**Need**
- We lay sewers under roads and build our own field equipment. Open trenches close streets, and nobody may enter a 600 mm bore.
- We need a remote-controlled microtunnel boring machine with its jacking frame, launch seal and shaft pump.
- Volume: 12 sets a year.

**Performance**
- Drives of 120 m, within 30 mm of line and level.
- Jacking force 2,550 kN, at up to 450 mm/min.
- Cutting torque 34.3 kNm at 15 rpm, both ways.
- Steering 4.2° up and down and 3.6° to each side, together.
- Bore no more than 50 mm wider than the pipe, to limit settlement.

**Ground and site**
- Sand, gravel and stones up to 120 mm; no solid rock.
- Groundwater up to 2.5 bar.
- Outdoor, wet and gritty. Electrics in the head: 24 V, IP67.

**Must fit**
- Concrete pipes: 600 mm bore, 760 mm outside, 2 m long, 830 kg. Collar bore 748 mm, spigot 736 mm.
- Round shafts: the frame from 3.2 m inside diameter; equipment beside it only in our 4.4 m shafts.
- Site crane: 8 t a lift.
- Surface slurry plant: DN100 lines, 6 bar.
- Our control container supplies:
  - oil at 250 bar, 180 L/min, and at 500 bar, 40 L/min
  - 380 V three-phase, 63 A
  - 24 V
  - water at 250 bar
  - bentonite at 25 bar

**Service**
- Our own workshop replaces worn cutting tools, without sending the head away.

**Making it**
- A heavy-plant builder's works: plate and section cutting, forming, welding, machining, grinding, gear cutting, heat treatment and painting. Foundries, moulders, forges and hydraulic, bearing and electrical suppliers are within reach.

## Design

**What the shaft and the pipe dictate**

A 3.2 m shaft has to take a 2 m pipe, the frame and a gap for joining lines. The machine therefore goes down in pieces: a 2 m head, then a 2 m trailing tube, then pipes. The frame is 2,964 mm long over its guide rails. Its back plate is rolled to the shaft's 1,600 mm radius, and its front corners are mitred at 20°. They then lie 1,596 mm from the shaft's centre; unmitred they would lie at 1,626 mm and foul the wall.

The pipe's skin over 120 m is π × 0.76 × 120 = 287 m². If 500 kN goes to the head, 2,050 kN remains, or 7.1 kPa of friction. That needs lubrication, so the trailing tube carries three bentonite nozzles.

**Covering 2.4 m with short rams**

Each pipe needs 2,000 mm of travel plus a 400 mm gap in which slurry lines are coupled. A single-stroke ram has about 830 mm of dead length, so it would be 3,230 mm long when closed: longer than the shaft. Loose spacers would work, but someone must handle them under the crane at every stroke.

I use two 180 mm rams with 840 mm stroke and a ratchet with 780 mm steps: 840 + 2 × 780 = 2,400 mm. The rams lie at axis height, 555 mm to each side, so the top stays open for lowering pipes. Their force is 2 × 50 MPa × π/4 × 180² = 2,545 kN. At 450 mm/min they take 23 L/min.

Eight fixed dogs push on the first stroke, and four double-leaf pawls on each later one. Either set bears on about 13,000 mm², at 197 MPa. Dogs and pawls are wear steel.

**Bringing the thrust round the pipe**

The thrust plate is one 150 mm slab of S355. Arches in its lower edge clear the pipe rails, so a 120 mm square bar is welded behind the sill to restore bending strength. I estimate about 190 MPa in the crown. The small reliefs at the arm roots peak near 430 MPa and will yield locally at the first full load. Their fatigue life, at 60 × 3 = 180 strokes a drive, must be worked out before release; if it is short, the reliefs need a larger radius.

The back plate spreads the force over 1.95 × 1.15 m, which is 1.1 MPa on the concrete. In a 4.4 m shaft a thrust block is poured against its whole face. Plywood packers bring the pipe joints to 2,550 kN / 114,900 mm² = 22 MPa.

**Turning the wheel with an open centre**

The wheel needs 34.3 kNm × 1.57 rad/s = 54 kW. The electrical supply gives only √3 × 380 × 63 = 41 kVA, and the pump needs that. So the drive is oil. One central motor would block the spoil's way out; three geared motors at 201 mm radius leave room for it.

Each has a 16-tooth pinion in an 83-tooth internal ring. At 2,400 Nm a motor, that gives 3 × 2,400 × 5.19 = 37.4 kNm before gear losses. The ring belongs to a bought crossed-roller bearing with a 2,900 kN static rating. Twelve M20 screws of grade 12.9 hold the shaft by friction, even with a third of their preload lost: 12 × 136 kN × 0.185 m × 0.15 = 45 kNm. The 114 mm neck of the 42CrMo4 shaft carries 118 MPa in nominal shear.

**Cutting, then breaking stones to 20 mm**

Two face discs, two tilted gauge discs and fourteen carbide-tipped scrapers suit mixed ground. The gauge discs sweep 801 mm, ahead of a 780 mm shield. A full set of discs for rock would take the space of the three openings, which are 140 mm deep radially.

Behind the face, spokes and a ribbed sleeve crush stones against a ribbed cone. A throat ring with 48 holes of 20 mm decides what leaves, since behind it come a 25 mm gap and then 50 mm bores. Spokes, sleeve and cone are sand-cast 42CrMo4. The ribs of sleeve and cone are hardened; where they are welded, the castings stay soft.

**Steering a joint that also carries the push**

Three 95 mm cylinders at 255 mm radius give 354 kN each. With full pitch and yaw together, the worst one moves 220.8 × sin 4.2° + 127.5 × sin 3.6° = 24.2 mm, of 25 mm available each way. A key in a fork takes the cutting torque. Two 20 mm cords seal the joint.

The joint passes 1,062 kN at most. Above that the relief valves open and the container stops the rams, so the full jacking force serves pipe friction and never reaches the wheel.

A laser on its own floor stand, which touches nothing the rams load, shines through the free upper half of the pipes to a target in the head.

**Holding back water at the launch**

A flat rubber ring folded over by the head would need no mould. I choose a moulded sleeve with a 748 mm lip, which the pipe stretches by only 6 mm a side and groundwater presses tighter. The price is a large mould for twelve rings a year. Eight slides back the rubber, 3 mm off the pipe, and draw out 22 mm to let the gauge discs through.

At 2.5 bar over the whole ring, each of twelve anchors sees at most 9.6 kN.

**Pump, lines and hoses**

The pump is a vortex type with a recessed impeller, so most stones never pass between vanes. At 90 m³/h and an expected 30 m of head, slurry of 1,100 kg/m³ takes 8 kW; at 40% efficiency that is 20 kW, so a 30 kW motor fits.

Two DN100 lines lie low in each pipe on cradles. Oil hoses, cable, jet water and bentonite run above them, and spare coils lie on the far platform. The slurry hoses arch high to follow the plate's 2,400 mm; their tightest bend on the way has still to be worked out.

**Making twelve a year**

Nearly everything is welded from cut plate, sawn section and tube, with bores and seats machined afterwards where they locate seals or bearings. Castings are kept for the crusher, the pump casing and its impeller, whose shapes plate can't give. Rams, motors, bearings, shaft seals, valves, laser and most electrics are bought.

**Building and servicing it**

The front shield is welded and its seats ground before seals, bearing and gear housing go in from behind. The cover, steering cylinders and motors follow, then the rear shield, and last the wheel on its spline.

On site, frame, head, tube, platforms and pump set are separate lifts. Head and trailing tube, both 780 mm across, slide in on bare rails; strips are then screwed on for the thinner pipes.

**Check against the brief**

- 120 m drive, 30 mm accuracy: to be tested; friction depends on the ground.
- 2,550 kN: missed by 0.2% (2,545 kN); I must ask the buyer to take that, or the rams need a 181 mm bore. 450 mm/min: met, with 23 of 40 L/min.
- 34.3 kNm: not yet shown at low speed, where 37.4 kNm leaves 8% for gear and seal losses. At 15 rpm and 120 m, oil runs at 6 m/s through the two DN25 hoses and loses an estimated 60 of its 250 bar, which leaves about 28 kNm: missed there. Before release both hoses must become DN38: the loss then falls to about 60 × (25/38)⁵ = 7 bar and leaves about 36 kNm before gear losses, at the price of larger couplings and coils. That is only 5% in hand, so gear and seal losses must still be measured on the first set. The hoses' way has still to be worked out: they are over 50 mm thick and bend no tighter than about 560 mm. Their coils would be 1.12 m across on a platform 0.9 m wide, they would overlap at the manifold's ports, which are 44 mm apart, and their bend behind the thrust plate must be checked. The model still has the two DN25 hoses, with their smaller couplings and coils.
- 15 rpm: 15.4 rpm without leakage. If the motors lose the full 12 L/min their drains are sized for, 14.4 rpm: missed at full torque. Turning the wheel takes 3 × 0.75 × 5.19 × 15 = 175 L/min, so before release the motors' maker must warrant at most 5 L/min of leakage; if none will, I must ask the buyer for 187 L/min. Both ways alike: the container's reversing valve swaps the two hoses, and scrapers stand on both edges of each opening.
- Steering angles: met together on the drawn sizes only, with 0.8 mm of stroke left. Welding can shift the lugs by more, so a jig must hold them closer, or the cylinders need a longer stroke.
- Bore: met, 41 mm over the pipe.
- Pipes: the fit is met; the trailing tube's socket has the collar's 748 mm bore. Whether the concrete bears 22 MPa, and more where a joint is angled, isn't shown: the pipes' maker must state the permitted force, and the rams' pressure be limited to it.
- Supplies: met for the 500 bar oil, with 26 of 40 L/min, and for current, with 57 of 63 A; jet water and bentonite are to be tested over the full length. For 24 V, the head draws 4 A; the voltage lost in the cable must be worked out and its cores sized to suit.
- 120 mm stones: they pass the openings, which are 140 mm deep and at least 143 mm wide; crushing is to be tested.
- Groundwater 2.5 bar, slurry 6 bar, IP67, outdoor use in wet and grit: to be tested on the first set.
- 3.2 m shaft: the frame fits a true 3,200 mm circle, with only 4 mm at the front corners; a shaft built narrower or out of round will foul it, so each must be measured first. The platforms fit 4.4 m shafts: centred on the pump's platform, its outer corners lie √(950² + 1,910²) = 2,133 mm out, of 2,200 mm.
- 8 t lift: frame estimated at 6.1 t; to be weighed. The set with two pipes is put at 12.4 t, but haulage should allow 13.5 t, because the thrust plate is heavy.
- Tool changes: met. Discs unscrew from the front; scrapers and teeth are cut off and rewelded.

Other weak spots: the rear steering lugs reach an estimated 345 MPa at 500 bar, the yield strength of S355 at their 25 mm, so they must be made thicker and their welds checked for fatigue before release. And the wheel has no brake, only closed valves. These can leak or be opened while a fitter's hands are in the wheel. For tool changes the wheel is therefore stopped with the tapped hole in its rim at the crown, the drive hoses are uncoupled, and a bar of 60 × 20 mm is then bolted over rim and shield with three M24 bolts. Four cutters missing on one side pull with 4 × 13 kg × 9.81 × 0.31 m = 0.16 kNm; the bar yields at about 12 kNm. That is only a third of the drive's torque, so the bar never replaces the uncoupling. In the ground flush plugs fill the holes, and the bar is kept on the frame's lower back rib.

design.py (build123d, millimetres) builds the pieces and their assembly, and ends with product, the parts list, where each made piece names the folder of its shop programs. Its other words: bodies: what moves as one, the first standing still; joins: how the copies of a body hold; joints: a tree, each at 0 in the pose drawn; stops: copies that meet at the end of a range; loops: pins that close a linkage; couples: gears, screws, belts and cables; followers: pushed along until they touch; springs: their two ends; cables: drawn only; order: each copy with the way it comes from, and how far; show: about six seconds of the product at work; stands: false if it is held, hung or bolted down; mounted: what a wall, door or bench holds; yearly: how many are made in a year; spec: the ratings, loads, sizes and flows of such a product; drives: what moves each axis; tools: tool points with their payload. Part 1 of 6:

FILE: design.py
"""Microtunnel boring machine for 600 mm pipe, with its jacking frame, launch seal and shaft pump. The tunnel runs toward -x."""

import math

from build123d import *


PITCH = {3: 0.5, 4: 0.7, 5: 0.8, 6: 1, 8: 1.25, 10: 1.5, 12: 1.75, 16: 2, 18: 1, 20: 2.5, 24: 3, 36: 3, 40: 1.5, 20.955: 1.814, 47.803: 2.309}
CLEAR = {3: 3.4, 4: 4.5, 5: 5.5, 6: 6.6, 8: 9, 10: 11, 12: 13.5, 16: 17.5, 20: 22, 24: 25}
G_HALF, G_STUB = 20.955, 47.803  # ISO 228 pipe threads G 1/2 and G 1 1/2
FIT_UP = 0.4  # play on the diameter of pieces that are welded into each other
LEAD_IN, CAST_STOCK, GRIND_STOCK, CENTRE_HOLE, TIGHT = 1, 4, 0.15, 4, 0.03
SEAL_LEAD, SEAL_LEAD_ANGLE, WELD_BEVEL, CAST_PLAY = 3, 20, 8, 4  # the cone that eases a seal into its bore; the bevel of a butt weld; room round a face that stays as cast
JIG_PLAY = 0.25  # of a pin in two lugs that are bored singly and welded on a mandrel
SQUEEZE = 0.15  # share of its thickness that flat rubber gives when it is bolted up
AXIS_Z = 780

# Jacking frame. Each H beam is two channels welded back to back
FRAME_L, FRAME_W, FRAME_H, FRAME_FRONT, LIFT = 2954, 1950, 1150, -60, 100
BEAM_WALL = 10
BASE_H, BASE_Y, BASE_MITRE = 200, 800, 20  # the mitred front corners clear the smallest shaft
BASE_TOP = LIFT + BASE_H
SIDE_H, SIDE_W, SIDE_Y, SIDE_DZ, SIDE_FRONT = 140, 120, 740, 270, -20
RAIL_T, RAIL_H, RAIL_FRONT = 40, 150, -70
RAIL_Y = SIDE_Y - SIDE_W / 2 - RAIL_T
POST_W, POST_D, POST_R, POST_L, POST_X = 180, 90, 15, 810, (360, 1260, 2160)
POST_Y = SIDE_Y + SIDE_W / 2 + POST_D / 2
CROSS_H, CROSS_W, CROSS_X = 180, 90, (30, 667, 1360, 2065)
CROSS_L = 2 * (BASE_Y - BEAM_WALL)
FRAME_EYE_X, FRAME_EYE_Y, FRAME_EYE_D = -20, 280, 90
EYE_BLOCK_L, EYE_BLOCK_W, FRAME_LUG_X = 75, 50, 2560  # a four-leg sling takes two swivel eyes and two lugs; with the carriage forward a leg at 45 degrees pulls an eye with 2.5 t
FLOOR_T, FLOOR_W, FLOOR_X, FLOOR_L = 10, 1390, (15, 624), (605, 1400)
PIPE_RAIL_T, PIPE_RAIL_H, PIPE_RAIL_L, PIPE_RAIL_Y = 40, 120, 2250, 169  # the bare rails hold the shield on the axis, its wheel ahead of their ends
STRIP_T, STRIP_SCREWS = 10, (150, 800, 1450, 2100)  # screwed on after the launch, they lift the thinner pipe to the same axis
BACK_R, BACK_T = 1600, 25  # the wall of the smallest shaft, 3.2 m; in this one of 4.4 m a concrete thrust block is poured against the whole plate
BACK_IN = BACK_R - BACK_T
SHAFT_X = FRAME_FRONT + FRAME_L - BACK_R
BACK_ANGLE = 2 * math.degrees(math.asin(FRAME_W / 2 / BACK_R))
RIB_T, RIB_W, RIB_Y, RIB_Z = 25, 100, 635, (275, 1095)
JACK_X, JACK_Y, JACK_M, JACK_L, JACK_FOOT_D, JACK_FOOT_H, JACK_FLATS, JACK_NECK = (360, 2260), 930, 36, 230, 90, 25, 24, 30
JACK_NUT_W, JACK_NUT_L, JACK_NUT_T, STIFFENER_T = 140, 165, 50, 20
LASER_X, LASER_DZ, LASER_L, LASER_W, SHELF_T, SHELF_W, LASER_SCREW_Y, LASER_GLAND = 2775, 150, 80, 100, 10, 190, 62, 18
LASER_SHIFT, HOOD_H, HOOD_T, HOOD_R = 15, 170, 3, 4
STAND_X, STAND_D, STAND_WALL, STAND_H, STAND_SCREWS, STEM_D, STEM_L = 2720, 70, 10, 700, (610, 670), 49.5, 400  # anchored to the shaft's floor, and touching nothing that the rams load
STAND_FOOT_W, STAND_FOOT_T, ANCHOR_EDGE = 240, 15, 22  # the floor anchors belong to the shaft

# Thrust rams and their guides
RAM_Y, RAM_BORE, RAM_OD, RAM_ROD, RAM_STROKE = 555, 180, 220, 140, 840
RAM_FRONT_X, RAM_REAR_X, RAM_PIN, RAM_EYE_R, RAM_BARREL = 980, 2650, 100, 75, (1180, 2555)
RAM_PIN_HEAD, RAM_PIN_HEAD_T, RAM_PIN_SCREW = 150, 12, 63
ANCHOR_T, ANCHOR_W, ANCHOR_GAP, ANCHOR_X = 40, 150, 102, RAM_BARREL[1] + 0.3  # their front edges keep the ram straight while the carriage is slid on
GUIDE_X, GUIDE_L, GUIDE_Y, GUIDE_W, GUIDE_H, GUIDE_T, GUIDE_R = 780, 1780, 420, 270, 388, 15, 45
CHEEK_L, CHEEK_H, CHEEK_T = 300, 145, 50
GUIDE_RIB_X, GUIDE_RIB_H, GUIDE_RIB_T = (2085, 2485), 65, 25  # under the dogs

# Ratchets, above and below each guide: fixed dogs push the plate for the first stroke, and pawls for the second and third
STAGE, UPRIGHT_H, UPRIGHT_T, UPRIGHT_GAP, DOG_L, DOG_H, DOG_TOP, STOP_L, STOP_H, STOP_PLAY = 780, 115, 40, 82, 80, 42, 30, 30, 20, 5
OVERRUN = RAM_STROKE - STAGE + STOP_PLAY  # the front stops stay clear of the plate when the rams go home after a full second stroke
RATCHET_Z, RATCHET_W = GUIDE_H / 2 + UPRIGHT_H, UPRIGHT_GAP + 2 * UPRIGHT_T
CROSS_BAR_T, HEEL_BAR_L, HEEL_BAR_HOLE, TOE_BAR_L, TOE_GAP, NOTCH_PLAY, NOTCH_RELIEF = 50, 100, 25, 70, 15, 1, 4
PAWL_T, PAWL_REACH, PAWL_HEEL, PAWL_TOE, PAWL_PLAY, PAWL_SWING = 40, 409, 40, 40, 0.3, 6.2
PAWL_Z, PAWL_PIN, PAWL_HOLE, PAWL_SCREW_L = 245, 35, 37, 45  # the pin is loose, so that the heel takes the thrust
LOCK_AT, LOCK_SWING, LOCK_HOLE, PLUNGER_M, PLUNGER_L = (-380, 22), 6, 12, 16, 26  # holds the pawl down while the plate is rolled back
SPRING_D, SPRING_WIRE, SPRING_COILS, SPRING_FREE, SPRING_AT, SPRING_STUD, SPRING_STUD_L = 44, 4, 9, 160, (-300, 45), 35, 25  # the lower pawls fall by their weight
SPRING_L = PAWL_Z + SPRING_AT[1] - GUIDE_H / 2

# Thrust plate
PLATE_X, PLATE_T, PLATE_BORE, PLATE_END, PLATE_BOTTOM, PLATE_STEP, PLATE_PLAY, PLATE_CORNER = 2395, 150, 580, 637, 445, 250, 1.5, 10
SILL_Z, SILL_CORNER, SILL_BAR, SILL_BAR_L, ARCH_W, ARCH_R, ARCH_PLAY = 215, 60, 120, 830, 80, 36, 10  # a sill and a bar behind it carry the bending over the rails' arches
ARM_Z = RATCHET_Z + PLATE_PLAY
PAWL_X = [PLATE_X + PLATE_T + PAWL_PLAY + PAWL_REACH - k * STAGE for k in (1, 2)]
CROWN_R, CROWN_SLOPE = 555, 10
PLATE_EYE_Y, PLATE_EYE_D, PLATE_EYE_HOLE, PLATE_EYE_T = 400, 110, 56, 25
ROLLER_D, ROLLER_W, ROLLER_STUD, ROLLER_X = 90, 35, 36, (2420, 2610)
ROLLER_Z = SIDE_DZ + RAIL_H / 2 + ROLLER_D / 2
BRACKET_L, BRACKET_H, BRACKET_T, GUSSET_T, GUSSET_W = 105, 70, 25, 10, 120
ADAPTER_D, ADAPTER_T, ADAPTER_NOSE_D, ADAPTER_NOSE_L, ADAPTER_BOLT_R = 920, 25, 740, 175, 420
ADAPTER_BOLTS = [90 + 22.5 * k for k in (-3, -2, -1, 0, 1, 2, 3, 5, 6, 8, 10, 11)]

# Jacking pipes, launch seal and slurry lines
PIPE_D, PIPE_BORE, PIPE_L, PIPE_GAP = 760, 600, 2000, 400
PIPE_SPIGOT_D, PIPE_SPIGOT_L, COLLAR_T, COLLAR_L = 736, 100, 6, 203
COLLAR_GAP, PIPE_SEAL_SQUEEZE = 10, 2.2  # the collar keeps off the next pipe's shoulder when the packer gives
COLLAR_BORE, COLLAR_REACH = PIPE_D - 2 * COLLAR_T, PIPE_SPIGOT_L - COLLAR_GAP
PACKER_D, PACKER_BORE, PACKER_T = 720, 610, 12  # spreads the thrust over each joint; it counts in the pipe's length
PIPE_X = PLATE_X - ADAPTER_T - ADAPTER_NOSE_L - PIPE_L
LAID_X = PIPE_X - PIPE_GAP - PIPE_L
SEAL_X, SEAL_D, SEAL_BORE, SEAL_BASE_BORE, SEAL_LAYERS, SEAL_BOLT_R, SEAL_BOLTS, SEAL_LUG = -600, 1080, 820, 850, (25, 12, 15), 490, 24, 90  # the gauge cutters sweep 801
SEAL_ANCHORS = 12  # countersunk M16, under the rubber; the anchors belong to the headwall
SEAL_MOUTH, SEAL_LIP, SEAL_SLEEVE_L, SEAL_FOLD_R = 800, 748, 100, 10  # the rubber's sleeve points into the ground
SLIDES, SLIDE_R, SLIDE_T, SLIDE_GAP, SLIDE_TRAVEL, SLIDE_BOLT = 8, (383, 450), 12, 4, 22, (424, 80)  # drawn out, they pass the gauge cutters; behind the shield they are shut to 3 mm off the pipe, half the lip's stretch
SEAL_CLAMP_AT = SEAL_LAYERS[0] + (1 - SQUEEZE) * SEAL_LAYERS[1]
LINE_D, LINE_WALL, LINE_Y, LINE_Z, LINE_END = 114.3, 4, 100, -150, 2  # DN100 pipe
CRADLE_T, CRADLE_TOP, CRADLE_AT = 10, -70, (500, 1500)  # each pair of lines slides forward on its cradles, is coupled in the open gap, and slides back as the joint closes
COUPLING_D, COUPLING_L = 140, 110
RISER_R, RISER_RUN, RISER_RISE = 172, 335, 480

# Platforms; each is lowered by itself and stands clear of the frame
BEARER_W, BEARER_H, BEARER_WALL, BEARER_Y, BEARER_L, BEARER_X = 60, 120, 5, 820, 930, {-1: (550, 1400, 2030), 1: (550, 1130, 1800)}
LEG_Y, LEG_FOOT_W, LEG_FOOT_T = (1000, 1710), 150, 10
DECK_L, DECK_W, DECK_T, DECK_CORNER, DECK_AT = 2500, 900, 10, 300, {-1: (1420, 1010), 1: (1270, 900)}
DECK_Z = AXIS_Z + SIDE_DZ + BEARER_H / 2
KERB_X, KERB_L, KERB_W = 520, 2000, 115
CLEAT_X, CLEAT_L, CLEAT_W, CLEAT_T = 1230, 300, 60, 6
STANCHION_D, STANCHION_WALL, STANCHION_L = 88.9, 5, 800
PANEL_AT, PANEL_L, PANEL_W, PANEL_H, PANEL_SCREW = (2330, 1330), 420, 150, 260, 230
PANEL_PORTS = [(y, z) for z in (50, 130, 210) for y in (-175, -105, -35, 35, 105, 175)]
PANEL_LARGE = (3, 5, 9, 11, 14, 16)  # the ports of the leak-oil hose, the two drive hoses, the bentonite hose and the two large plugs
BUTTON_AT, BUTTON_W, BUTTON_SCREW = (330, 980), 68, 42
EARTH_AT, EARTH_LUG_T = (2130, 1590), 2
BOND_RIB, BOND_DECK = (2705, 520), (2440, 930)  # the studs of the earth leads between the upper back rib and each platform

# Pump set; lengths run back from the skid's front end
SKID_AT, SKID_SKEW, SKID_L, SKID_W, SKID_H, SKID_T, SKID_R = (190, -1295), -2, 2500, 600, 190, 8, 12
SKID_RIB_X, SKID_LUG_X, SKID_LUG_W, SKID_LUG_H, SKID_LUG_T, SKID_LUG_HOLE = (0, 1228, 1548, 2270, 2492), (100, 2385), 200, 170, 15, 56
SKID_BOLTS = [(x, y) for x in (60, 2400) for y in (-100, 100)]
STOOL_W, STOOL_H, STOOL_WALL, STOOL_L, STOOL_X, FOOT_SPAN = 100, 150, 20, 550, (790, 1130, 1683, 1988), 318
MOTOR_HEIGHT, MOTOR_D, MOTOR_SHAFT, MOTOR_SHAFT_L, MOTOR_AT, MOTOR_L, MOTOR_FOOT_T = 200, 350, 55, 110, 1550, 670, 22  # IEC 200L, form B3
PUMP_Z = SKID_T + STOOL_H + MOTOR_HEIGHT
FLANGE_D, FLANGE_T, FLANGE_BOLT_R, FLANGE_BOLTS = 220, 20, 90, 8  # EN 1092 DN100 PN16
CASING_AT, CASING_END, CASING_D, CASING_BORE, CASING_BOLT_R, CASING_BOLTS, SUCTION_BORE = 155, 545, 480, 410, 222, 8, 106
PUMP_BACK_T, OUTLET_ANGLE, DELIVERY_R, DELIVERY_AT = 25, 67.5, 300, 740
BRANCH_AT, BRANCH_OFF, BRANCH_MOUTH, BRANCH_MITRE, BRANCH_WALL, BRANCH_HOLE, BRANCH_PLAY = 420, 130, 143, 45, 8, 110, 1.7  # a vortex pump: stones leave by a tangential branch ahead of the vanes
BRANCH_END = math.sqrt(DELIVERY_R ** 2 - BRANCH_OFF ** 2)
CASING_TURN = OUTLET_ANGLE + 180 - math.degrees(math.asin(BRANCH_OFF / DELIVERY_R))
SEAL_HOUSING_D, SEAL_HOUSING_L, TIE_R, FACE_SEAL_D, FACE_SEAL_L, SEAL_HOUSING_BORE = 190, 150, 78, 90, 50, 70
HOUSING_D, HOUSING_BORE, HOUSING_L, HOUSING_SPIGOT, PUMP_CAP_T, PUMP_CAP_BORE = 200, 100, 480, 15, 15, 60
HOUSING_AT = CASING_END + PUMP_BACK_T + SEAL_HOUSING_L
PUMP_BEARING, PUMP_BEARING_TIGHT = (55, 120, 29), 0.018  # 6311 on an m5 seat
IMPELLER_AT, IMPELLER_D, IMPELLER_SHROUD, IMPELLER_VANE, IMPELLER_HUB, IMPELLER_BORE, IMPELLER_VANES = 445, 380, 20, 60, 90, 45, 4
BACK_VANES, BACK_VANE_H, BACK_VANE_W, BACK_VANE_R = 8, 15, 14, (100, 185)  # they spin the slurry behind the shroud, and so take its thrust off the bearings
PUMP_SHAFT_END, PUMP_SHAFT_D, CLAW_SEAT, CLAW_D, CLAW_AT, CLAW_L = 1400, 65, 50, 160, 1320, 208
KEY_W, KEY_H, KEY_SINK, KEY_L, MOTOR_KEY = 14, 9, 5.5, 50, (16, 4, 100)  # DIN 6885; the motor's: width, height over the shaft, length
KEYWAY_W, KEYWAY_H = KEY_W + 0.04, KEY_H - KEY_SINK + 0.3
PUMP_FOOT_T, PUMP_FOOT_W, SOLE_L, SOLE_W, SOLE_T = 20, 240, 420, 380, 20
GUARD_AT, GUARD_L, GUARD_R, GUARD_T, GUARD_WALL_T, GUARD_BORE, GUARD_SCREW = 1237, 310, 145, 3, 15, 70, 100
GUARD_ENDS = (GUARD_WALL_T / 2, GUARD_L - GUARD_WALL_T / 2)
METER_L, STAY_AT, STAY_T = 760, 1227, 10
BEND_RUN, BEND_RISE, BEND_LEAN, TAIL_RUN, TAIL_TURN = 220, 20, 0, 60, -35
GASKET_T, FLANGE_GASKET_T, BONDED_T, END_WASHER_D, END_WASHER_T, OUTLET_PIPE_D = 1, 2, 1.5, 65, 6, 100
GASKET_GAP, FLANGE_GAP = ((1 - SQUEEZE) * t for t in (GASKET_T, FLANGE_GASKET_T))
PUMP_KEYS = ((IMPELLER_BORE, IMPELLER_AT + 40), (CLAW_SEAT, CLAW_AT + 40))

# Head; stations run back from the cutters' tips, angles from the crown toward the near side. The whole head is in the ground
SHIELD_D, HEAD_L, TUBE_L = 780, 2000, 2000
HEAD_X = LAID_X - TUBE_L - HEAD_L
FACE_AT, FACE_T, FACE_D, RIM_T, RIM_L, LATTICE_T, LATTICE_PITCH, LATTICE_BAR, LATTICE_EDGE = 60, 40, 740, 25, 105, 4, 44, 8, 5
RIM_AT, RIM_IN = FACE_AT + FACE_T, SHIELD_D / 2 - LATTICE_T - RIM_T
RIM_NOTCH, RIM_DIAMONDS = ((17, 50), (7.5, 88)), 54  # half angle and depth of the gauge cutters' notches
OPENINGS, OPENING_HALF, OPENING_R = (0, 120, 240), 21, (200, 340)
FACE_DISCS, GAUGE_ANGLES, GAUGE_R, GAUGE_AT, GAUGE_TILT, GAUGE_NOTCH_R = ((0, 65), (180, 225)), (60, 300), 311, 104, 55, 208
DISC_D, DISC_BODY, DISC_W, DISC_RIDGE, DISC_FLUTE, DISC_BORE, DISC_SHOULDER = 176, 140, 84, 28, 12, 70, 12
# ISO 355 bearing 30208, two in each disc cutter
TAPER_ROLLER_BEARING_BORE = 40  # bore
TAPER_ROLLER_BEARING_OD = 80  # outside diameter
TAPER_ROLLER_BEARING_T = 19.75  # width in all, back to back
TAPER_ROLLER_BEARING_B = 18  # width of the inner ring
TAPER_ROLLER_BEARING_CW = 16  # width of the outer ring
TAPER_ROLLER_BEARING_RI = 1.5  # inner ring: corner radius at the back, smallest
TAPER_ROLLER_BEARING_RO = 1.5  # outer ring: corner radius at the back, smallest
TAPER_ROLLER_BEARING_ROLLER = 9.4  # roller diameter, middle
TAPER_ROLLER_BEARING_N = 17  # rollers
TAPER_ROLLER_BEARING_ANGLE = 13.856  # outer raceway from the axis
TAPER_ROLLER_BEARING_LEAN = 11.992  # roller axis from the shaft's axis
TAPER_ROLLER_BEARING_APEX = -131.026  # height where the cones meet
TAPER_ROLLER_BEARING_S = 144.387  # from there to the roller's middle
TAPER = (TAPER_ROLLER_BEARING_BORE, TAPER_ROLLER_BEARING_OD, TAPER_ROLLER_BEARING_T)
CUP_SEAT, DISC_SEAL_FACE = TAPER[1] - 0.05, 7
AXLE_L, AXLE_FLATS, AXLE_W, AXLE_END_D, AXLE_SCREW = 180, 24, 32, 38, 72
AXLE_SHOULDER, AXLE_COLLAR_D, AXLE_M, AXLE_RELIEF = 54, 52, 40, (37.7, 3)
AXLE_NUT_D, AXLE_NUT_FACE, AXLE_NUT_T, AXLE_NUT_SLOT = 58, 50, 9, (6, 2.5)  # DIN 981 KM8
AXLE_GRIP = AXLE_SHOULDER - AXLE_NUT_T
CONE_SPACER_D, CONE_SPACER_BORE, CONE_SPACER_L = 50, TAPER[0] + 0.2, 2 * (DISC_SHOULDER + TAPER_ROLLER_BEARING_T - TAPER_ROLLER_BEARING_B)
DISC_CRADLE_W, DISC_CRADLE_T, GAUGE_CRADLE_T, DISC_WINDOW = 240, 30, 50, (96, 184)
AXLE_RECESS_W, AXLE_RECESS_R, AXLE_PLAY = 80, 10, 0.4
AXLE_CHEEK_T, FACE_CHEEK_W, FACE_CHEEK_H, GAUGE_CHEEK_H, RIM_CHEEK_W = 35, 50, 70, 25, 30.8
GAUGE_LATTICE_H, GAUGE_LATTICE_R = 55, 216
SCRAPER_W, SCRAPER_T, SCRAPER_H, SCRAPER_BEVEL, TIP_T, TIP_H = 50, 35, 45, 30, 10, 25  # the tips run 15 mm behind the face discs
SCRAPER_R = ((228, 305), (260, 337), (228, 279, 337))  # on both edges of each opening; together they sweep the face out to the gauge cutters
RIM_TOOTH_W, RIM_TOOTH_T, RIM_TOOTH_H = 80, 25, 50
RIM_TEETH = [a + b for a in OPENINGS for b in (-24, 0, 24)] + [180]
SPOKES, SPOKE_W, SPOKE_DRAFT, SPOKE_BEVEL, SPOKE_CHAMFER, HUB_FLAT = (22, 142, 262), 90, 4, 20, 12, 105
HUB_AT, HUB_D, HUB_L, CAP_D, CAP_T = 215, 230, 130, 170, 20
SPLINE_M, SPLINE_Z, SPLINE_L, SPLINE_NECK, SPLINE_BORE, SPLINE_PLAY = 6, 22, 75, 114, 125, 0.1
SHAFT_ROOT_R, HUB_CHAMFER = 12, 8  # at both ends of the shaft's neck and at the foot of its journal; the hub's chamfer clears the radius
SLEEVE_L, SLEEVE_RIBS, SLEEVE_RIB_R, SLEEVE_RIB_W, SLEEVE_D = 130, 12, 135, 28, 226
WIPERS, WIPER_R, WIPER_W, WIPER_L = 4, 156, 34, 40  # they sweep the throat ring, and break what is too large for its holes
SIEVE_D, SIEVE_R, SIEVE_HOLES = 20, (123, 149), 24
CONE_AT, CONE_LIP, CONE_MOUTH, CONE_THROAT, CONE_KNEE, CONE_RIBS, CONE_RIB_W, CONE_RIB_H = 212, 40, 350, 165, 468, 18, 16, 12
CONE_WALL, CONE_END, THROAT_T, CONE_RIB_AT = 30, 480, 20, CONE_AT + 45  # from there on the ribs have their full height
CONE_SLOPE = math.degrees(math.atan2(CONE_MOUTH - CONE_THROAT, CONE_KNEE - CONE_AT))
CONE_HOLE, CONE_HOLE_DEPTH, CONE_HOLE_AT = 14, 45, (300, 400)
JET_AT, JET_ANGLES, JET_LINE_ANGLE, JET_LINE_D, JET_LINE_WALL, JET_LINE_ENDS = 345, (30, 90), 60, 16, 3, (373, 870)
JET_BLOCK_D, JET_TUBE_D, JET_TEE_END, JET_TEE_CROSS, JET_CUP_L, JET_CUP_BORE, JET_CUP_CROSS = 35, 10, 385, 358, 24, 19, 10
MOUTH_WALL, CHAMBER_T, CHAMBER_BORE, NECK_AT, NECK_BORE, RING_T = 40, 40, 500, 470, 410, 50
BULKHEAD_AT, BULKHEAD_T, SHELL_STEP = NECK_AT + RING_T, 100, 15
BULKHEAD_END = BULKHEAD_AT + BULKHEAD_T
FRONT_WALL, SKIRT_AT, FRONT_END, TRACK_D, TRACK_LEAD = 18, 830, 990, 746, 16
FRONT_BORE = SHIELD_D - 2 * FRONT_WALL
DRUM_AT, DRUM_D, JOURNAL_D, LIP_BORE, MAIN_SEAL_D, MAIN_SEAL_W, RETAINER_D, RETAINER_T, SEAT_RECESS = 525, 440, 170, 446, 480, 20, 590, 8, 4
SLEW_AT = BULKHEAD_END - SEAT_RECESS
LANTERN_W = 8  # behind the first lip of each seal; grease fed here leaves under that lip and keeps the sand out
MAIN_SEAL_AT = SLEW_AT - RETAINER_T - 3 * MAIN_SEAL_W - LANTERN_W
SLEW_D, SLEW_RACE, SLEW_BORE, SLEW_W, SLEW_STEP, SLEW_BOLT_R, SHAFT_BOLT_R, SHAFT_BOLTS = 660, 530, 300, 70, 3, 310, 185, 12
SLEW_ROLLER, GEAR_D, SLEW_SEAT, SHAFT_PILOT, SHAFT_PILOT_L = 25, 570, SLEW_D + 0.1, SLEW_BORE - 0.06, 60
SLEW_BOLTS = [60 * k + b for k in range(6) for b in (-10, 10)]
SLEW_HOLES = [*SLEW_BOLTS, JET_LINE_ANGLE]
MODULE, RING_TEETH, PINION_TEETH, SHIFT, BACKLASH, PINION_AT, PINION_W = 6, 83, 16, 0.3, 0.4, 706, 70
PINION_SPLINES, PINION_BORE, PINION_SPLINE_D, PINION_SPLINE_W = 8, 46, 54, 9  # ISO 14
DRIVE_R, DRIVE_ANGLES = MODULE * (RING_TEETH - PINION_TEETH) / 2, (30, 150, 270)
DRIVE_PILOT, DRIVE_FLANGE, DRIVE_FLANGE_T, DRIVE_BOLT_R, DRIVE_W, DRIVE_L, DRIVE_DRAIN = 160, 184, 22, 100, 160, 250, 38
SLURRY_BORE, SLURRY_R, OUTLET_D, OUTLET_BORE, OUTLET_END, OUTLET_DEPTH = 50, (130, 15), 130, 100, 836, 120
CASE_D, CASE_BORE, CASE_GAP, COVER_AT, COVER_D, COVER_PILOT, COVER_PILOT_L = 740, 580, 0.1, 790, 742, 584, 4
CASE_END, COVER_END = COVER_AT + COVER_PILOT_L, COVER_AT + RING_T
OUTLET_SEAL_D, OUTLET_SEAL_AT, OUTLET_SEAL_W, OUTLET_FLANGE_D, OUTLET_FLANGE_T, OUTLET_BOLT_R, OUTLET_STUB, OUTLET_RING_AT = 160, 796, 12, 210, 16, 93, 930, 833
OUTLET_SEAL_END = OUTLET_SEAL_AT + 2 * OUTLET_SEAL_W + LANTERN_W
WEAR_SLEEVE_BORE, WEAR_SLEEVE_L, WEAR_SLEEVE_AT = 120, 30, 802  # both outlet lips run on a hardened ring that can be renewed
# Feed water: three DN50 hoses, three pockets in the gear cover, a gallery in the gear housing, and eighteen bores to the chamber behind the cone
PORT_ANGLES, PORT_R, POCKET_R, POCKET_W, POCKET_DEPTH, POCKET_CORNER, PORT_CAP_T = (0, 120, 240), 290, (256, 360), 68, 36, 10, 6
GALLERY_R, GALLERY_DEPTH, FEED_R, FEED_D, FEED_EXIT_R, FEED_EXIT_D = (331, 361.5), 40, 350, 22, 315, 25
FEED_ANGLES = [60 * k + 30 + b for k in range(6) for b in (-8, 0, 8)]
FEED_RING_R, SEAT_RING_R, GALLERY_RING_R = 365.5, 334.5, 326.5  # O-rings outside the water on both faces of the gear housing, and inside it in front and behind
COVER_RING_R, RING_CORD, RING_GROOVE = 295.5, 3.5, (4.6, 2.7)
STUB_D, STUB_BORE, STUB_L, STUB_COLLAR, STUB_THREAD, STUB_RELIEF = 50, 40, 40, (14, 18), 18, 44.6
FEED_HOSE_D, HOSE_NUT_FLATS, HOSE_NUT_L, HOSE_NUT_GRIP, FERRULE_D, FERRULE_L = 62, 55, 20, 15, 68, 53
HOSE_END_L = HOSE_NUT_L - HOSE_NUT_GRIP + FERRULE_L
SENSOR_ANGLE, SENSOR_R, GREASE_ANGLES, GREASE_R, CLAMP_HOLE = 300, 252, (0, 180), 225, 8.5
GREASE_LINE_ANGLE, GREASE_LINE_M, GREASE_LINE_THREAD, GREASE_LINE_END, GREASE_WAY, GREASE_SLANT, GREASE_PORT, GREASE_SPOT = 317, 12, 14, 865, 6, 15, (122, 330), (17, 30)
STEER_AT, STEER_R, STEER_ANGLES, STEER_L, STEER_BORE, STEER_OD, STEER_ROD, STEER_STROKE = 905, 255, (90, 210, 330), 360, 95, 124, 60, 50
STEER_PIN, STEER_EYE_R, STEER_BALL, LUG_T, LUG_R, LUG_GAP, PITCH_RANGE, YAW_RANGE = 45, 48, 66, 25, 50, 41, 4.2, 3.6
LUG_ROOT_R, LUG_TOE_H, LUG_HEEL_H = 30, 38, 60  # a rear lug's toe runs forward along the shell, and its heel is welded under the thrust ring
CLIP_GROOVE, CLIP_WIDTH = 42.5, 1.85  # DIN 471
PIVOT_AT, SPIGOT_D, SPIGOT_CROWN, SPIGOT_BORE, SPIGOT_LAND, SPIGOT_END = 915, 740, 745, 680, 38, 1055
JOINT_CORD, JOINT_GROOVE_W, JOINT_GROOVE_R, JOINT_GROOVE_AT = 20, 26, 358.5, 17  # each seal is squeezed 5.5, and still 2 where pitch and yaw together open the joint
TONGUE_D, TONGUE_BASE, TONGUE_R, TONGUE_T, FORK_AT, FORK_L, FORK_W, FORK_T, FORK_PLAY = 76, 70, 250, 40, 890, 135, 170, 30, 3
REAR_AT, REAR_WALL, THRUST_RING_AT, THRUST_RING_BORE = 1030, 28, 1320, 660
REAR_BORE = SHIELD_D - 2 * REAR_WALL
# The trailing tube's spigot enters the head's socket and is screwed from outside; its O-ring runs in a narrower bore, past the screw holes
SOCKET_L, SOCKET_PILOT, SOCKET_PILOT_L, SOCKET_BORE, SOCKET_LEAD, JOINT_BORE, JOINT_COLLAR, JOINT_BOLTS, JOINT_BOLT_AT, JOINT_SINK = 85, 690, 48, 684, 7, 600, 20, 12, 26, 0.5
SOCKET_NOSE, SOCKET_RING_AT, SOCKET_CORD, SOCKET_GROOVE, JOINT_SCREW_L = 82, 68, 7, (9.5, 5.5), 65
SOCKET_WALL = (SHIELD_D - SOCKET_BORE) / 2
TAIL_T, TAIL_RIBS, TAIL_RIB_L, TAIL_RIB_T = 40, 16, 180, 15
TAIL_AT = TUBE_L - PACKER_T - TAIL_T
TAIL_LAND_D, TAIL_LAND_L, TAIL_LEAD = PIPE_SPIGOT_D + 2, 25, 12  # the land centres the first pipe's spigot, ahead of its seal
HEAD_EYE_AT = (340, 1420)  # the lifting eyes come out for the launch, and flush plugs go in
# For tool changes a bar is bolted over the wheel's rim and the shield; its first hole lies between the meshes of the rim's lattice, its last is the front lifting eye's
WHEEL_LOCK_AT, WHEEL_LOCK_EDGE, WHEEL_LOCK_W, WHEEL_LOCK_T, WHEEL_LOCK_ANGLE = (RIM_AT + RIM_L / 2, 280, HEAD_EYE_AT[0]), 35, 60, 20, 10
WHEEL_LOCK_L = WHEEL_LOCK_AT[-1] - WHEEL_LOCK_AT[0] + 2 * WHEEL_LOCK_EDGE
TUBE_WALL, BENTONITE_AT, BENTONITE_ANGLES = 15, 1700, (0, 110, 250)
TUBE_BORE = SHIELD_D - 2 * TUBE_WALL
VALVE_AT, VALVE_L, VALVE_W, VALVE_H, VALVE_FOOT_Y, VALVE_FOOT_AT, BYPASS_L, TRAY_AT, TRAY_L, TRAY_T = 1560, 300, 180, 170, 205, (180, 260), 138, 1375, 525, 15
POT_AT, POT_D, POT_WALL, POT_H, POT_DROP, POT_CAP_T, POT_INLET, POT_INLET_WALL, POT_PORTS = 1420, 160, 10, 260, 70, 15, 100, 8, ((140, 150), (-135, 215))
INLET_AT, INLET_L, INLET_RING = POT_AT + POT_D / 4, 65, 56
POT_BAND_D, POT_BAND_WALL, POT_BAND_H, POT_BAND_AT = 170, 5, 8, 179
TARGET_AT, TARGET_L, TARGET_W, TARGET_H, TARGET_SCREWS = 1530, 300, 180, 150, ((60, -60), (60, 30, 0, -30, -60))  # screws in front and behind
TARGET_TOP = LASER_DZ + 95
HANGER_T, HANGER_LEG, HANGER_SCREW, HANGER_POST_D, HANGER_PAD_D, HANGER_PAD_T = 5, 42, 30, 70, 130, 20
WALL_Y, WALL_T, WALL_AT, WALL_L = 315, 10, 1450, 440
MANIFOLD_Z, MANIFOLD_H = 100, 90
BLOCK_AT, BLOCK_SCREW, FILTER_AT, FILTER_SCREW, BOX_AT, BOX_SCREW, WALL_Z = 1580, 115, 1790, 45, 1700, 122, 50
LUBRICATOR_AT, LUBRICATOR_Z, LUBRICATOR_SCREW = 1700, -85, 100
BOX_L, BOX_W, BOX_H, BOX_WALL, BOX_LID_T, BOX_LID_SCREW, BOX_BOSS = 200, 120, 55, 4, 5, (92, 52), 10
BOX_GLANDS = ((1, 28, 19), *[(-1, y, 7) for y in (-36, -18, 0, 18, 36)], *[(1, y, 7) for y in (-2, -20, -38)])  # end, place across, bore
BOX_GLAND_Z = 34
BOARD_PLUGS = {"supply": (58, 29), "commands": (-52, 29), "signals": (12, 29), "steering valves": (-62, -29), "slurry valves": (-22, -29), "speed": (14, -16), "target": (36, -16),
               **{name: (10 + 16 * k, -29) for k, name in enumerate(("stroke 1", "stroke 2", "stroke 3", "pressure"))}}  # first pin of each
BOARD_L, BOARD_W, BOARD_T, BOARD_SCREW, BOARD_HOLE = 160, 84, 1.6, (75, 37), 3.2

LOW, HIGH = (Align.CENTER, Align.CENTER, Align.MIN), (Align.CENTER, Align.CENTER, Align.MAX)
FROM_X, FROM_Y = (Align.MIN, Align.CENTER), (Align.CENTER, Align.MIN)
SIDES = (1, -1)
FLIP = Rot(180, 0, 0)


def sin(angle):
    return math.sin(math.radians(angle))


def cos(angle):
    return math.cos(math.radians(angle))


def tan(angle):
    return math.tan(math.radians(angle))


def polar(r, angle):
    return r * cos(angle), r * sin(angle)


def chord(r, off):
    """Half the chord of a circle, at a distance from its centre."""
    return math.sqrt(r * r - off * off)


def evenly(count, start=0):
    return [start + 360 * k / count for k in range(count)]


def around(r, angles, z=0):
    return [Rot(0, 0, a) * Pos(r, 0, z) for a in angles]


def radial(r, angles, z):
    """Places on a cylinder, with their z pointing outward."""
    return [place * Rot(0, 90, 0) for place in around(r, angles, z)]


def corners(x, y, z=0):
    return [Pos(i * x, j * y, z) for i in SIDES for j in SIDES]


def flipped(places):
    return [place * FLIP for place in places]


def back_x(y):
    """Where the inside of the back plate lies."""
    return SHAFT_X + chord(BACK_IN - 0.1, y)


def ring(outside, inside):
    with BuildSketch() as sketch:
        Circle(outside / 2)
        Circle(inside / 2, mode=Mode.SUBTRACT)
    return sketch.sketch


def outline(points, plane=Plane.XY):
    area = sum(a[0] * b[1] - a[1] * b[0] for a, b in zip(points, [*points[1:], points[0]]))
    with BuildSketch(plane) as sketch:
        Polygon(*(points if area > 0 else points[::-1]), align=None)
    return sketch.sketch


def half_section(*points):
    """The (radius, z) outline of a round piece."""
    return outline(points, Plane.XZ)


def sector(inner, outer, half):
    with BuildSketch() as sketch:
        with BuildLine():
            CenterArc((0, 0), outer, -half, 2 * half)
            CenterArc((0, 0), inner, -half, 2 * half)
            for side in SIDES:
                Line(polar(inner, side * half), polar(outer, side * half))
        make_face()
    return sketch.sketch


def channel(width, flange, wall):
    with BuildSketch(Plane.YZ) as sketch:
        Rectangle(width, flange, align=FROM_Y)
        with Locations((0, wall)):
            Rectangle(width - 2 * wall, flange, align=FROM_Y, mode=Mode.SUBTRACT)
    return sketch.sketch


def box_section(width, height, wall, radius):
    with BuildSketch() as sketch:
        RectangleRounded(width, height, radius)
        RectangleRounded(width - 2 * wall, height - 2 * wall, radius - wall, mode=Mode.SUBTRACT)
    return sketch.sketch


def folded_u(width, height, thickness, radius):
    """The section of a sheet with both edges folded up."""
    with BuildSketch(Plane.YZ) as sketch:
        Rectangle(width, height, align=FROM_Y)
        fillet(sketch.vertices().group_by(Axis.Y)[0], radius + thickness)
        with Locations((0, thickness)):
            RectangleRounded(width - 2 * thickness, 3 * height, radius, align=FROM_Y, mode=Mode.SUBTRACT)
    return sketch.sketch


def gear_outline(module, teeth, shift, thinning, tip, root=None, straight=False):
    """Involute teeth of 20 degrees, the first on +x. Without a root they are hobbed; straight: flanks as short lines, for a broach."""
    pitch, nose = module * teeth / 2, 0.25 * module
    base = pitch * cos(20)

    def half_angle(r):
        roll = math.acos(base / max(r, base))
        return math.degrees((math.pi / 2 + 2 * shift * tan(20) - thinning / module) / teeth + tan(20) - math.radians(20) - math.tan(roll) + roll)

    def root_fillet(normal):
        """What the hob's rounded tip leaves."""
        deep, aside = (1.25 - shift) * module - nose, math.pi * module / 4 + thinning / 2 - (1.25 * module - nose) * tan(20) - nose / cos(20)
        x, y = deep / tan(normal) + nose * cos(normal), pitch - deep - nose * sin(normal)
        return math.hypot(x, y), 180 / teeth - math.degrees(math.atan2(x, y) + (aside - deep / tan(normal)) / pitch)

    foot = [(root, half_angle(root))] if root else [root_fillet(normal) for normal in (90, 65, 45, 30, 20)]
    flank = [foot[-1], *[(r, half_angle(r)) for r in [foot[-1][0] + (tip - foot[-1][0]) * (k / 4) ** 1.3 for k in range(1, 5)]]]
    edges = []
    for a in evenly(teeth):
        for side in SIDES:
            for curve in (flank,) if root else (foot, flank):
                points = [polar(r, a + side * half) for r, half in curve]
                edges += [Edge.make_line(p, q) for p, q in zip(points, points[1:])] if straight else [Edge.make_spline(points)]
        for r, first, last in ((tip, a - flank[-1][1], a + flank[-1][1]), (foot[0][0], a + foot[0][1], a + 360 / teeth - foot[0][1])):
            ends = polar(r, first), polar(r, (first + last) / 2), polar(r, last)
            edges.append(Edge.make_line(ends[0], ends[2]) if straight else Edge.make_three_point_arc(*ends))
    face = Face(Wire(edges))
    return face if face.normal_at().Z > 0 else -face


def drill(places, d, depth):
    """Holes that go in along -z of each place."""
    with Locations(*places):
        Cylinder(d / 2, depth, align=HIGH, mode=Mode.SUBTRACT)


def drill_point(places, d, depth):
    """Blind holes that end in the twist drill's cone."""
    drill(places, d, depth)
    with Locations(*[place * Pos(0, 0, -depth) for place in places]):
        Cone(0, d / 2, d / 2 / tan(59), align=HIGH, mode=Mode.SUBTRACT)


def tap(places, m, depth):
    """Blind tapped holes, drilled three pitches past the thread."""
    drill(places, m, depth)
    drill(places, round(m - PITCH[m], 1), depth + 3 * PITCH[m])


def countersink(places, m, depth):
    """Clearance holes for ISO 10642 screws."""
    drill(places, CLEAR[m], depth)
    with Locations(*[place * Pos(0, 0, LEAD_IN) for place in places]):
        Cone(0, 1.12 * m + LEAD_IN, 1.12 * m + LEAD_IN, align=HIGH, mode=Mode.SUBTRACT)


def seal_lead(r, z, length=SEAL_LEAD):
    """Two corners of a bore that opens toward +z: its mouth, and the end of its lead-in."""
    return (r + length * tan(SEAL_LEAD_ANGLE), z), (r, z - length)


def face_groove(r, z, inward):
    """The groove of an O-ring that seals on a face."""
    wide, deep = RING_GROOVE
    extrude(Pos(0, 0, z) * ring(2 * r + wide, 2 * r - wide), amount=inward * deep, mode=Mode.SUBTRACT)


def centre_hole(z, inward):
    """Two corners of a turned section."""
    return (0, z + inward * CENTRE_HOLE), (CENTRE_HOLE * tan(30), z)


def key_seat(d, z):
    with BuildSketch(Plane.YZ.offset(d / 2 - KEY_SINK)) as sketch:
        with Locations((0, z)):
            SlotOverall(KEY_L, KEY_W, rotation=90)
    return sketch.sketch


def keyed_bore(d, width=KEYWAY_W, height=KEYWAY_H):
    with BuildSketch() as sketch:
        Circle(d / 2)
        Rectangle(d / 2 + height, width, align=FROM_X)
    return sketch.sketch


# ---------------------------------------------------------------- jacking frame

def beam_half(height, flange, y_web, y_tip, front):
    """A channel whose rear end is bevelled to meet the back plate."""
    web, tip = back_x(y_web) - front, back_x(y_tip) - front
    with BuildPart() as beam:
        extrude(channel(height, flange, BEAM_WALL), amount=max(web, tip) + 1)
        split(bisect_by=Plane((web, 0, 0), z_dir=(flange, 0, web - tip)), keep=Keep.BOTTOM)
    return beam.part


def make_outer_base_beam():
    with BuildPart() as beam:
        add(beam_half(BASE_H, BASE_H / 2, BASE_Y, BASE_Y + BASE_H / 2, FRAME_FRONT))
        split(bisect_by=Plane((0, 0, 0), z_dir=(cos(BASE_MITRE), 0, -sin(BASE_MITRE))))
    return beam.part


def make_inner_base_beam():
    return beam_half(BASE_H, BASE_H / 2, BASE_Y, BASE_Y - BASE_H / 2, FRAME_FRONT)


def make_outer_side_beam():
    return beam_half(SIDE_H, SIDE_W / 2, SIDE_Y, SIDE_Y + SIDE_W / 2, SIDE_FRONT)


def make_inner_side_beam():
    return beam_half(SIDE_H, SIDE_W / 2, SIDE_Y, SIDE_Y - SIDE_W / 2, SIDE_FRONT)


def make_guide_rail():
    inner, outer = back_x(RAIL_Y) - RAIL_FRONT, back_x(RAIL_Y + RAIL_T) - RAIL_FRONT
    with BuildPart() as rail:
        extrude(outline([(0, 0), (inner, 0), (outer, RAIL_T), (0, RAIL_T)], Plane.XZ), amount=RAIL_H / 2, both=True)
    return rail.part


def make_cross_beam():
    with BuildPart() as beam:
        extrude(channel(CROSS_H, CROSS_W, BEAM_WALL), amount=CROSS_L / 2, both=True)
    return beam.part


def make_front_beam():
    with BuildPart() as beam:
        add(make_cross_beam())
        drill([Location((side * FRAME_EYE_Y, CROSS_H / 2, CROSS_X[0] - FRAME_EYE_X), (-90, 0, 0)) for side in SIDES], CLEAR[24], BEAM_WALL)
    return beam.part


def make_eye_block():
    """It stands between the front beam's flanges, against its web."""
    with BuildPart() as block:
        Box(EYE_BLOCK_L, EYE_BLOCK_W, CROSS_H - 2 * BEAM_WALL - FIT_UP, align=(Align.MAX, Align.CENTER, Align.MAX))
        tap([Pos(FRAME_EYE_X - CROSS_X[0] + BEAM_WALL, 0, 0)], 24, 30)
    return block.part


def make_post():
    with BuildPart() as post:
        extrude(box_section(POST_W, POST_D, BEAM_WALL, POST_R), amount=POST_L)
    return post.part


def make_post_cap():
    with BuildPart() as cap:
        with BuildSketch():
            RectangleRounded(POST_W, POST_D, POST_R)
        extrude(amount=BEAM_WALL)
    return cap.part


def flat_plate(length, width, thickness):
    with BuildPart() as plate:
        with BuildSketch():
            Rectangle(length, width, align=FROM_X)
        extrude(amount=thickness)
    return plate.part


def make_front_floor():
    return flat_plate(FLOOR_L[0], FLOOR_W, FLOOR_T)


def make_rear_floor():
    return flat_plate(FLOOR_L[1], FLOOR_W, FLOOR_T)


def make_pipe_rail():
    with BuildPart() as rail:
        add(flat_plate(PIPE_RAIL_L, PIPE_RAIL_T, PIPE_RAIL_H))
        tap([Pos(x, 0, PIPE_RAIL_H) for x in STRIP_SCREWS], 8, 18)
    return rail.part


def make_rail_strip():
    with BuildPart() as strip:
        add(flat_plate(PIPE_RAIL_L, PIPE_RAIL_T, STRIP_T))
        countersink([Pos(x, 0, STRIP_T) for x in STRIP_SCREWS], 8, STRIP_T)
    return strip.part


def make_back_plate():
    with BuildPart() as plate:
        extrude(sector(BACK_IN, BACK_R, BACK_ANGLE / 2), amount=FRAME_H, dir=(0, 0, 1))
    return plate.part


def lock_holes(z=0):
    return [Pos(s - WHEEL_LOCK_AT[0] + WHEEL_LOCK_EDGE, 0, z) for s in WHEEL_LOCK_AT]


def lock_stow():
    """Where the wheel's lock is kept on a back rib; x runs along the bar."""
    return Rot(0, 0, WHEEL_LOCK_ANGLE) * Pos(BACK_IN - RIB_W / 2, -WHEEL_LOCK_L / 2, RIB_T) * Rot(0, 0, 90)


def make_wheel_lock():
    """It is bolted on only after the drive hoses are uncoupled."""
    with BuildPart() as bar:
        add(flat_plate(WHEEL_LOCK_L, WHEEL_LOCK_W, WHEEL_LOCK_T))
        drill(lock_holes(WHEEL_LOCK_T), CLEAR[24], WHEEL_LOCK_T)
    return bar.part


def make_back_rib():
    with BuildPart() as rib:
        with BuildSketch():
            add(ring(2 * BACK_IN - FIT_UP, 2 * (BACK_IN - RIB_W)))
            Rectangle(BACK_R, 2 * RIB_Y, align=FROM_X, mode=Mode.INTERSECT)
        extrude(amount=RIB_T)
        drill([Pos(BOND_RIB[0] - SHAFT_X, side * BOND_RIB[1], RIB_T) for side in SIDES], 8, RIB_T)
        drill([lock_stow() * hole for hole in lock_holes()], 24, RIB_T)
    return rib.part

def make_ram_anchor():
    with BuildPart() as anchor:
        with BuildSketch():
            with Locations((ANCHOR_X - RAM_REAR_X, 0)):
                Rectangle(4 * RAM_EYE_R, ANCHOR_W, align=FROM_X)
            with Locations((SHAFT_X - RAM_REAR_X, -RAM_Y)):
                Circle(BACK_IN - FIT_UP / 2, mode=Mode.INTERSECT)
        extrude(amount=ANCHOR_T / 2, both=True)
        Hole(RAM_PIN / 2)
        drill([Pos(side * RAM_PIN_SCREW, 0, ANCHOR_T / 2) for side in SIDES], 10, ANCHOR_T)
    return anchor.part


def make_stiffener():
    reach, half = JACK_NUT_L, (BASE_H - 2 * BEAM_WALL) / 2
    with BuildPart() as plate:
        extrude(outline([(0, -half), (reach, -half), (reach, JACK_NUT_T - half), (BASE_H / 2 - BEAM_WALL, half), (0, half)]), amount=STIFFENER_T)
    return plate.part


def make_jack_nut():
    with BuildPart() as nut:
        add(flat_plate(JACK_NUT_L, JACK_NUT_W, JACK_NUT_T))
        drill([Pos(JACK_Y - BASE_Y - BEAM_WALL, 0, JACK_NUT_T)], JACK_M, JACK_NUT_T)
    return nut.part


def make_levelling_screw():
    r, foot, neck, flats = JACK_M / 2, JACK_FOOT_D / 2, 15, JACK_NECK
    with BuildPart() as screw:
        revolve(half_section((0, 0), (foot, 0), (foot, JACK_FOOT_H - 8), (r + 10, JACK_FOOT_H), (r, JACK_FOOT_H), (r, JACK_L - flats - 3), (neck, JACK_L - flats), (neck, JACK_L), *centre_hole(JACK_L, -1)[::-1]), Axis.Z)
        with Locations(*[(0, side * (JACK_FLATS / 2 + 5), JACK_L) for side in SIDES]):
            Box(JACK_M, 10, flats - 5, align=HIGH, mode=Mode.SUBTRACT)
    return screw.part


def floor_plate(width, thickness):
    """With holes for four M12 floor anchors."""
    with BuildPart() as plate:
        with BuildSketch():
            RectangleRounded(width, width, ANCHOR_EDGE / 2)
        extrude(amount=thickness)
        drill(corners(width / 2 - ANCHOR_EDGE, width / 2 - ANCHOR_EDGE, thickness), 15, thickness)
    return plate.part


def make_laser_foot():
    return floor_plate(STAND_FOOT_W, STAND_FOOT_T)


def make_laser_column():
    with BuildPart() as column:
        add(tube(STAND_D, STAND_WALL, STAND_H))
        drill([radial(STAND_D / 2, [0], z)[0] for z in STAND_SCREWS], 12, STAND_WALL + 2)
    return column.part


def make_laser_stem():
    """It slides and turns in the column, to set the beam's height and heading."""
    with BuildPart() as stem:
        revolve(half_section(*centre_hole(-STEM_L, 1), (STEM_D / 2 - LEAD_IN, -STEM_L), (STEM_D / 2, LEAD_IN - STEM_L), (STEM_D / 2, 0), (0, 0)), Axis.Z)
    return stem.part


def make_laser_shelf():
    """The slots set the beam sideways."""
    with BuildPart() as shelf:
        with BuildSketch():
            Rectangle(LASER_L, SHELF_W, align=FROM_X)
            SlotCenterToCenter(2 * (LASER_X - STAND_X), STEM_D + 10)
            with Locations((LASER_L, 0)):
                Rectangle(LASER_L, SHELF_W, align=FROM_X, mode=Mode.SUBTRACT)
            with Locations(*[(LASER_L / 2, side * LASER_SCREW_Y) for side in SIDES]):
                SlotCenterToCenter(2 * LASER_SHIFT, CLEAR[8], rotation=90, mode=Mode.SUBTRACT)
        extrude(amount=SHELF_T)
    return shelf.part


def make_laser_hood():
    with BuildPart() as hood:
        extrude(folded_u(SHELF_W, HOOD_H, HOOD_T, HOOD_R), amount=LASER_L, dir=(1, 0, 0))
    return hood.part


def make_laser():
    with BuildPart() as laser:
        with Locations((LASER_L / 2, 0, 0)):
            Box(LASER_L, 2 * LASER_SCREW_Y + 24, 10, align=LOW)
            Box(LASER_L, LASER_W, LASER_W, align=LOW)
        fillet(laser.edges().filter_by(Axis.X).group_by(Axis.Z)[-1], 30)
        with Locations(Location((0, 0, LASER_W / 2), (0, -90, 0))):
            Cylinder(25, 12, align=LOW)
        with Locations((LASER_L / 2, 0, LASER_W)):
            Cylinder(7.5, LASER_GLAND, align=LOW)  # M12 cable gland
            Cylinder(3, LASER_GLAND, align=LOW, mode=Mode.SUBTRACT)
        drill([Pos(LASER_L / 2, side * LASER_SCREW_Y, 10) for side in SIDES], 8, 10)
    return laser.part


# ---------------------------------------------------------------- thrust rams

def make_ram_barrel():
    """z runs back from the rod's pin; the cap's pin stands upright."""
    front, rear, pin = (x - RAM_FRONT_X for x in (*RAM_BARREL, RAM_REAR_X))
    with BuildPart() as barrel:
        revolve(half_section((RAM_ROD / 2 + 0.1, front), (RAM_OD / 2, front), (RAM_OD / 2, rear), (0, rear), (0, rear - 70), (RAM_BORE / 2, rear - 70), (RAM_BORE / 2, front + 200), (RAM_ROD / 2 + 0.1, front + 200)), Axis.Z)
        with BuildSketch(Plane.YZ):
            with Locations((0, pin)):
                Circle(RAM_EYE_R)
                Rectangle(2 * RAM_EYE_R, pin - rear + 5, align=(Align.CENTER, Align.MAX))
                Circle(RAM_PIN / 2, mode=Mode.SUBTRACT)
        extrude(amount=ANCHOR_GAP / 2 - 1, both=True)
        with Locations((RAM_OD / 2 + 15, 0, rear)):
            Box(60, 90, 40, align=HIGH)  # port block
    return barrel.part


def make_ram_rod():
    piston = RAM_BARREL[1] - RAM_FRONT_X - 72
    with BuildPart() as rod:
        revolve(half_section((0, 60), (RAM_ROD / 2 - 4, 60), (RAM_ROD / 2 - 4, 160), (RAM_ROD / 2, 164), (RAM_ROD / 2, piston - 260), (RAM_BORE / 2 - 0.1, piston - 260), (RAM_BORE / 2 - 0.1, piston), (0, piston)), Axis.Z)
        with Locations(Rot(90, 0, 0)):
            Cylinder(RAM_EYE_R + 20, GUIDE_W - 2 * GUIDE_T - 2 * CHEEK_T - 2)
            Cylinder(RAM_PIN / 2, GUIDE_W, mode=Mode.SUBTRACT)
    return rod.part


def ram_pin(length):
    r = (RAM_PIN - JIG_PLAY) / 2
    with BuildPart() as pin:
        revolve(half_section(*centre_hole(-length, 1), (r - 3, -length), (r, 3 - length), (r, 0), (RAM_PIN_HEAD / 2, 0), (RAM_PIN_HEAD / 2, RAM_PIN_HEAD_T), (0, RAM_PIN_HEAD_T)), Axis.Z)
        drill(around(RAM_PIN_SCREW, (0, 180), RAM_PIN_HEAD_T), CLEAR[10], RAM_PIN_HEAD_T)
    return pin.part


def make_rod_pin():
    return ram_pin(GUIDE_W - 2)


def make_anchor_pin():
    return ram_pin(ANCHOR_GAP + 2 * ANCHOR_T + 4)


def make_guide_shell():
    with BuildPart() as shell:
        extrude(folded_u(GUIDE_H, GUIDE_W - GUIDE_T, GUIDE_T, GUIDE_R), amount=GUIDE_L, dir=(1, 0, 0))
        drill([Pos(RAM_FRONT_X - GUIDE_X, 0, GUIDE_T)], RAM_PIN + 1, GUIDE_T)
    return shell.part


def make_guide_side():
    with BuildPart() as side:
        add(flat_plate(GUIDE_L, GUIDE_H, GUIDE_T))
        pin = Pos(RAM_FRONT_X - GUIDE_X, 0, GUIDE_T)
        drill([pin], RAM_PIN + 1, GUIDE_T)
        drill([pin * place for place in around(RAM_PIN_SCREW, (0, 180))], 10, GUIDE_T)
    return side.part


def make_pin_cheek():
    with BuildPart() as cheek:
        Box(CHEEK_L, CHEEK_H, CHEEK_T, align=LOW)
        Hole(RAM_PIN / 2)
    return cheek.part


def make_guide_rib():
    with BuildPart() as rib:
        with BuildSketch() as plan:
            Rectangle(GUIDE_W - 2 * GUIDE_T, GUIDE_RIB_H, align=(Align.CENTER, Align.MAX))
            fillet(plan.vertices().group_by(Axis.Y)[-1].sort_by(Axis.X)[0], GUIDE_R)
        extrude(amount=GUIDE_RIB_T / 2, both=True)
    return rib.part


def lock_place():
    """Where a pawl's lock hole lies when the pawl is down, from its pin."""
    x, z = LOCK_AT
    return x * cos(LOCK_SWING) - z * sin(LOCK_SWING), x * sin(LOCK_SWING) + z * cos(LOCK_SWING)


def upright_outline():
    """x runs back from the guide's front, y up from its top."""
    dog, stop, top = PLATE_X + PLATE_T - GUIDE_X, PLATE_X - 2 * STAGE - OVERRUN - GUIDE_X, UPRIGHT_H
    with BuildSketch() as sketch:
        add(outline([(0, 0), (dog + DOG_L, 0), (dog + DOG_L, top), (dog + DOG_TOP, top + DOG_H), (dog, top + DOG_H), (dog, top), (stop, top), (stop, top + STOP_H),
                     (stop - STOP_L, top + STOP_H), (stop - STOP_L, top / 2)]))
        for end, length in ((PAWL_HEEL + HEEL_BAR_L, HEEL_BAR_L), (-PAWL_REACH - TOE_GAP, TOE_BAR_L)):
            with Locations(*[(x - GUIDE_X + end, top) for x in PAWL_X]):
                Rectangle(length + NOTCH_PLAY, CROSS_BAR_T, align=Align.MAX, mode=Mode.SUBTRACT)
                with Locations((0, -CROSS_BAR_T), (-length - NOTCH_PLAY, -CROSS_BAR_T)):
                    Circle(NOTCH_RELIEF, mode=Mode.SUBTRACT)
    return sketch.sketch


def make_upright():
    pins = [Pos(x - GUIDE_X, PAWL_Z - GUIDE_H / 2, UPRIGHT_T / 2) for x in PAWL_X]
    with BuildPart() as upright:
        extrude(upright_outline(), amount=UPRIGHT_T / 2, both=True)
        drill(pins, PAWL_PIN + 0.5, UPRIGHT_T)
        drill([pin * Pos(*lock_place()) for pin in pins], PLUNGER_M, UPRIGHT_T)
        drill([Location((x - GUIDE_X, UPRIGHT_H, 0), (-90, 0, 0)) for x in PAWL_X], 10, RATCHET_Z - PAWL_Z)
    return upright.part


def make_heel_bar():
    with BuildPart() as bar:
        add(flat_plate(HEEL_BAR_L, RATCHET_W, CROSS_BAR_T))
        drill([Pos(HEEL_BAR_L / 2, 0, CROSS_BAR_T)], HEEL_BAR_HOLE, CROSS_BAR_T)
    return bar.part


def make_toe_bar():
    return flat_plate(TOE_BAR_L, RATCHET_W, CROSS_BAR_T)


def make_pawl():
    """A strut from the heel bar to the plate; its toe catches under the toe bar. Two leaves are welded into one pawl"""
    tip, toe, under, top = -PAWL_REACH, -PAWL_REACH - PAWL_TOE, RATCHET_Z - CROSS_BAR_T - PAWL_Z, RATCHET_Z - PAWL_Z
    (spring, seat), half = SPRING_AT, SPRING_D / 2 + 2
    with BuildPart() as pawl:
        extrude(outline([(PAWL_HEEL, under), (PAWL_HEEL, top - 6), (tip, top + DOG_H), (tip, under), (toe, under), (toe, -2), (tip + 20, -8), (tip + 60, -8), (spring - half - 12, seat - 10), (spring - half, seat - 10),
                         (spring - half, seat), (spring + half, seat), (spring + half, seat - 10), (-80, 5), (-45, -40), (30, -40)]), amount=PAWL_T)
        drill([Pos(0, 0, PAWL_T)], PAWL_HOLE, PAWL_T)
        drill([Pos(*LOCK_AT, PAWL_T)], LOCK_HOLE, PAWL_T)
    return pawl.part
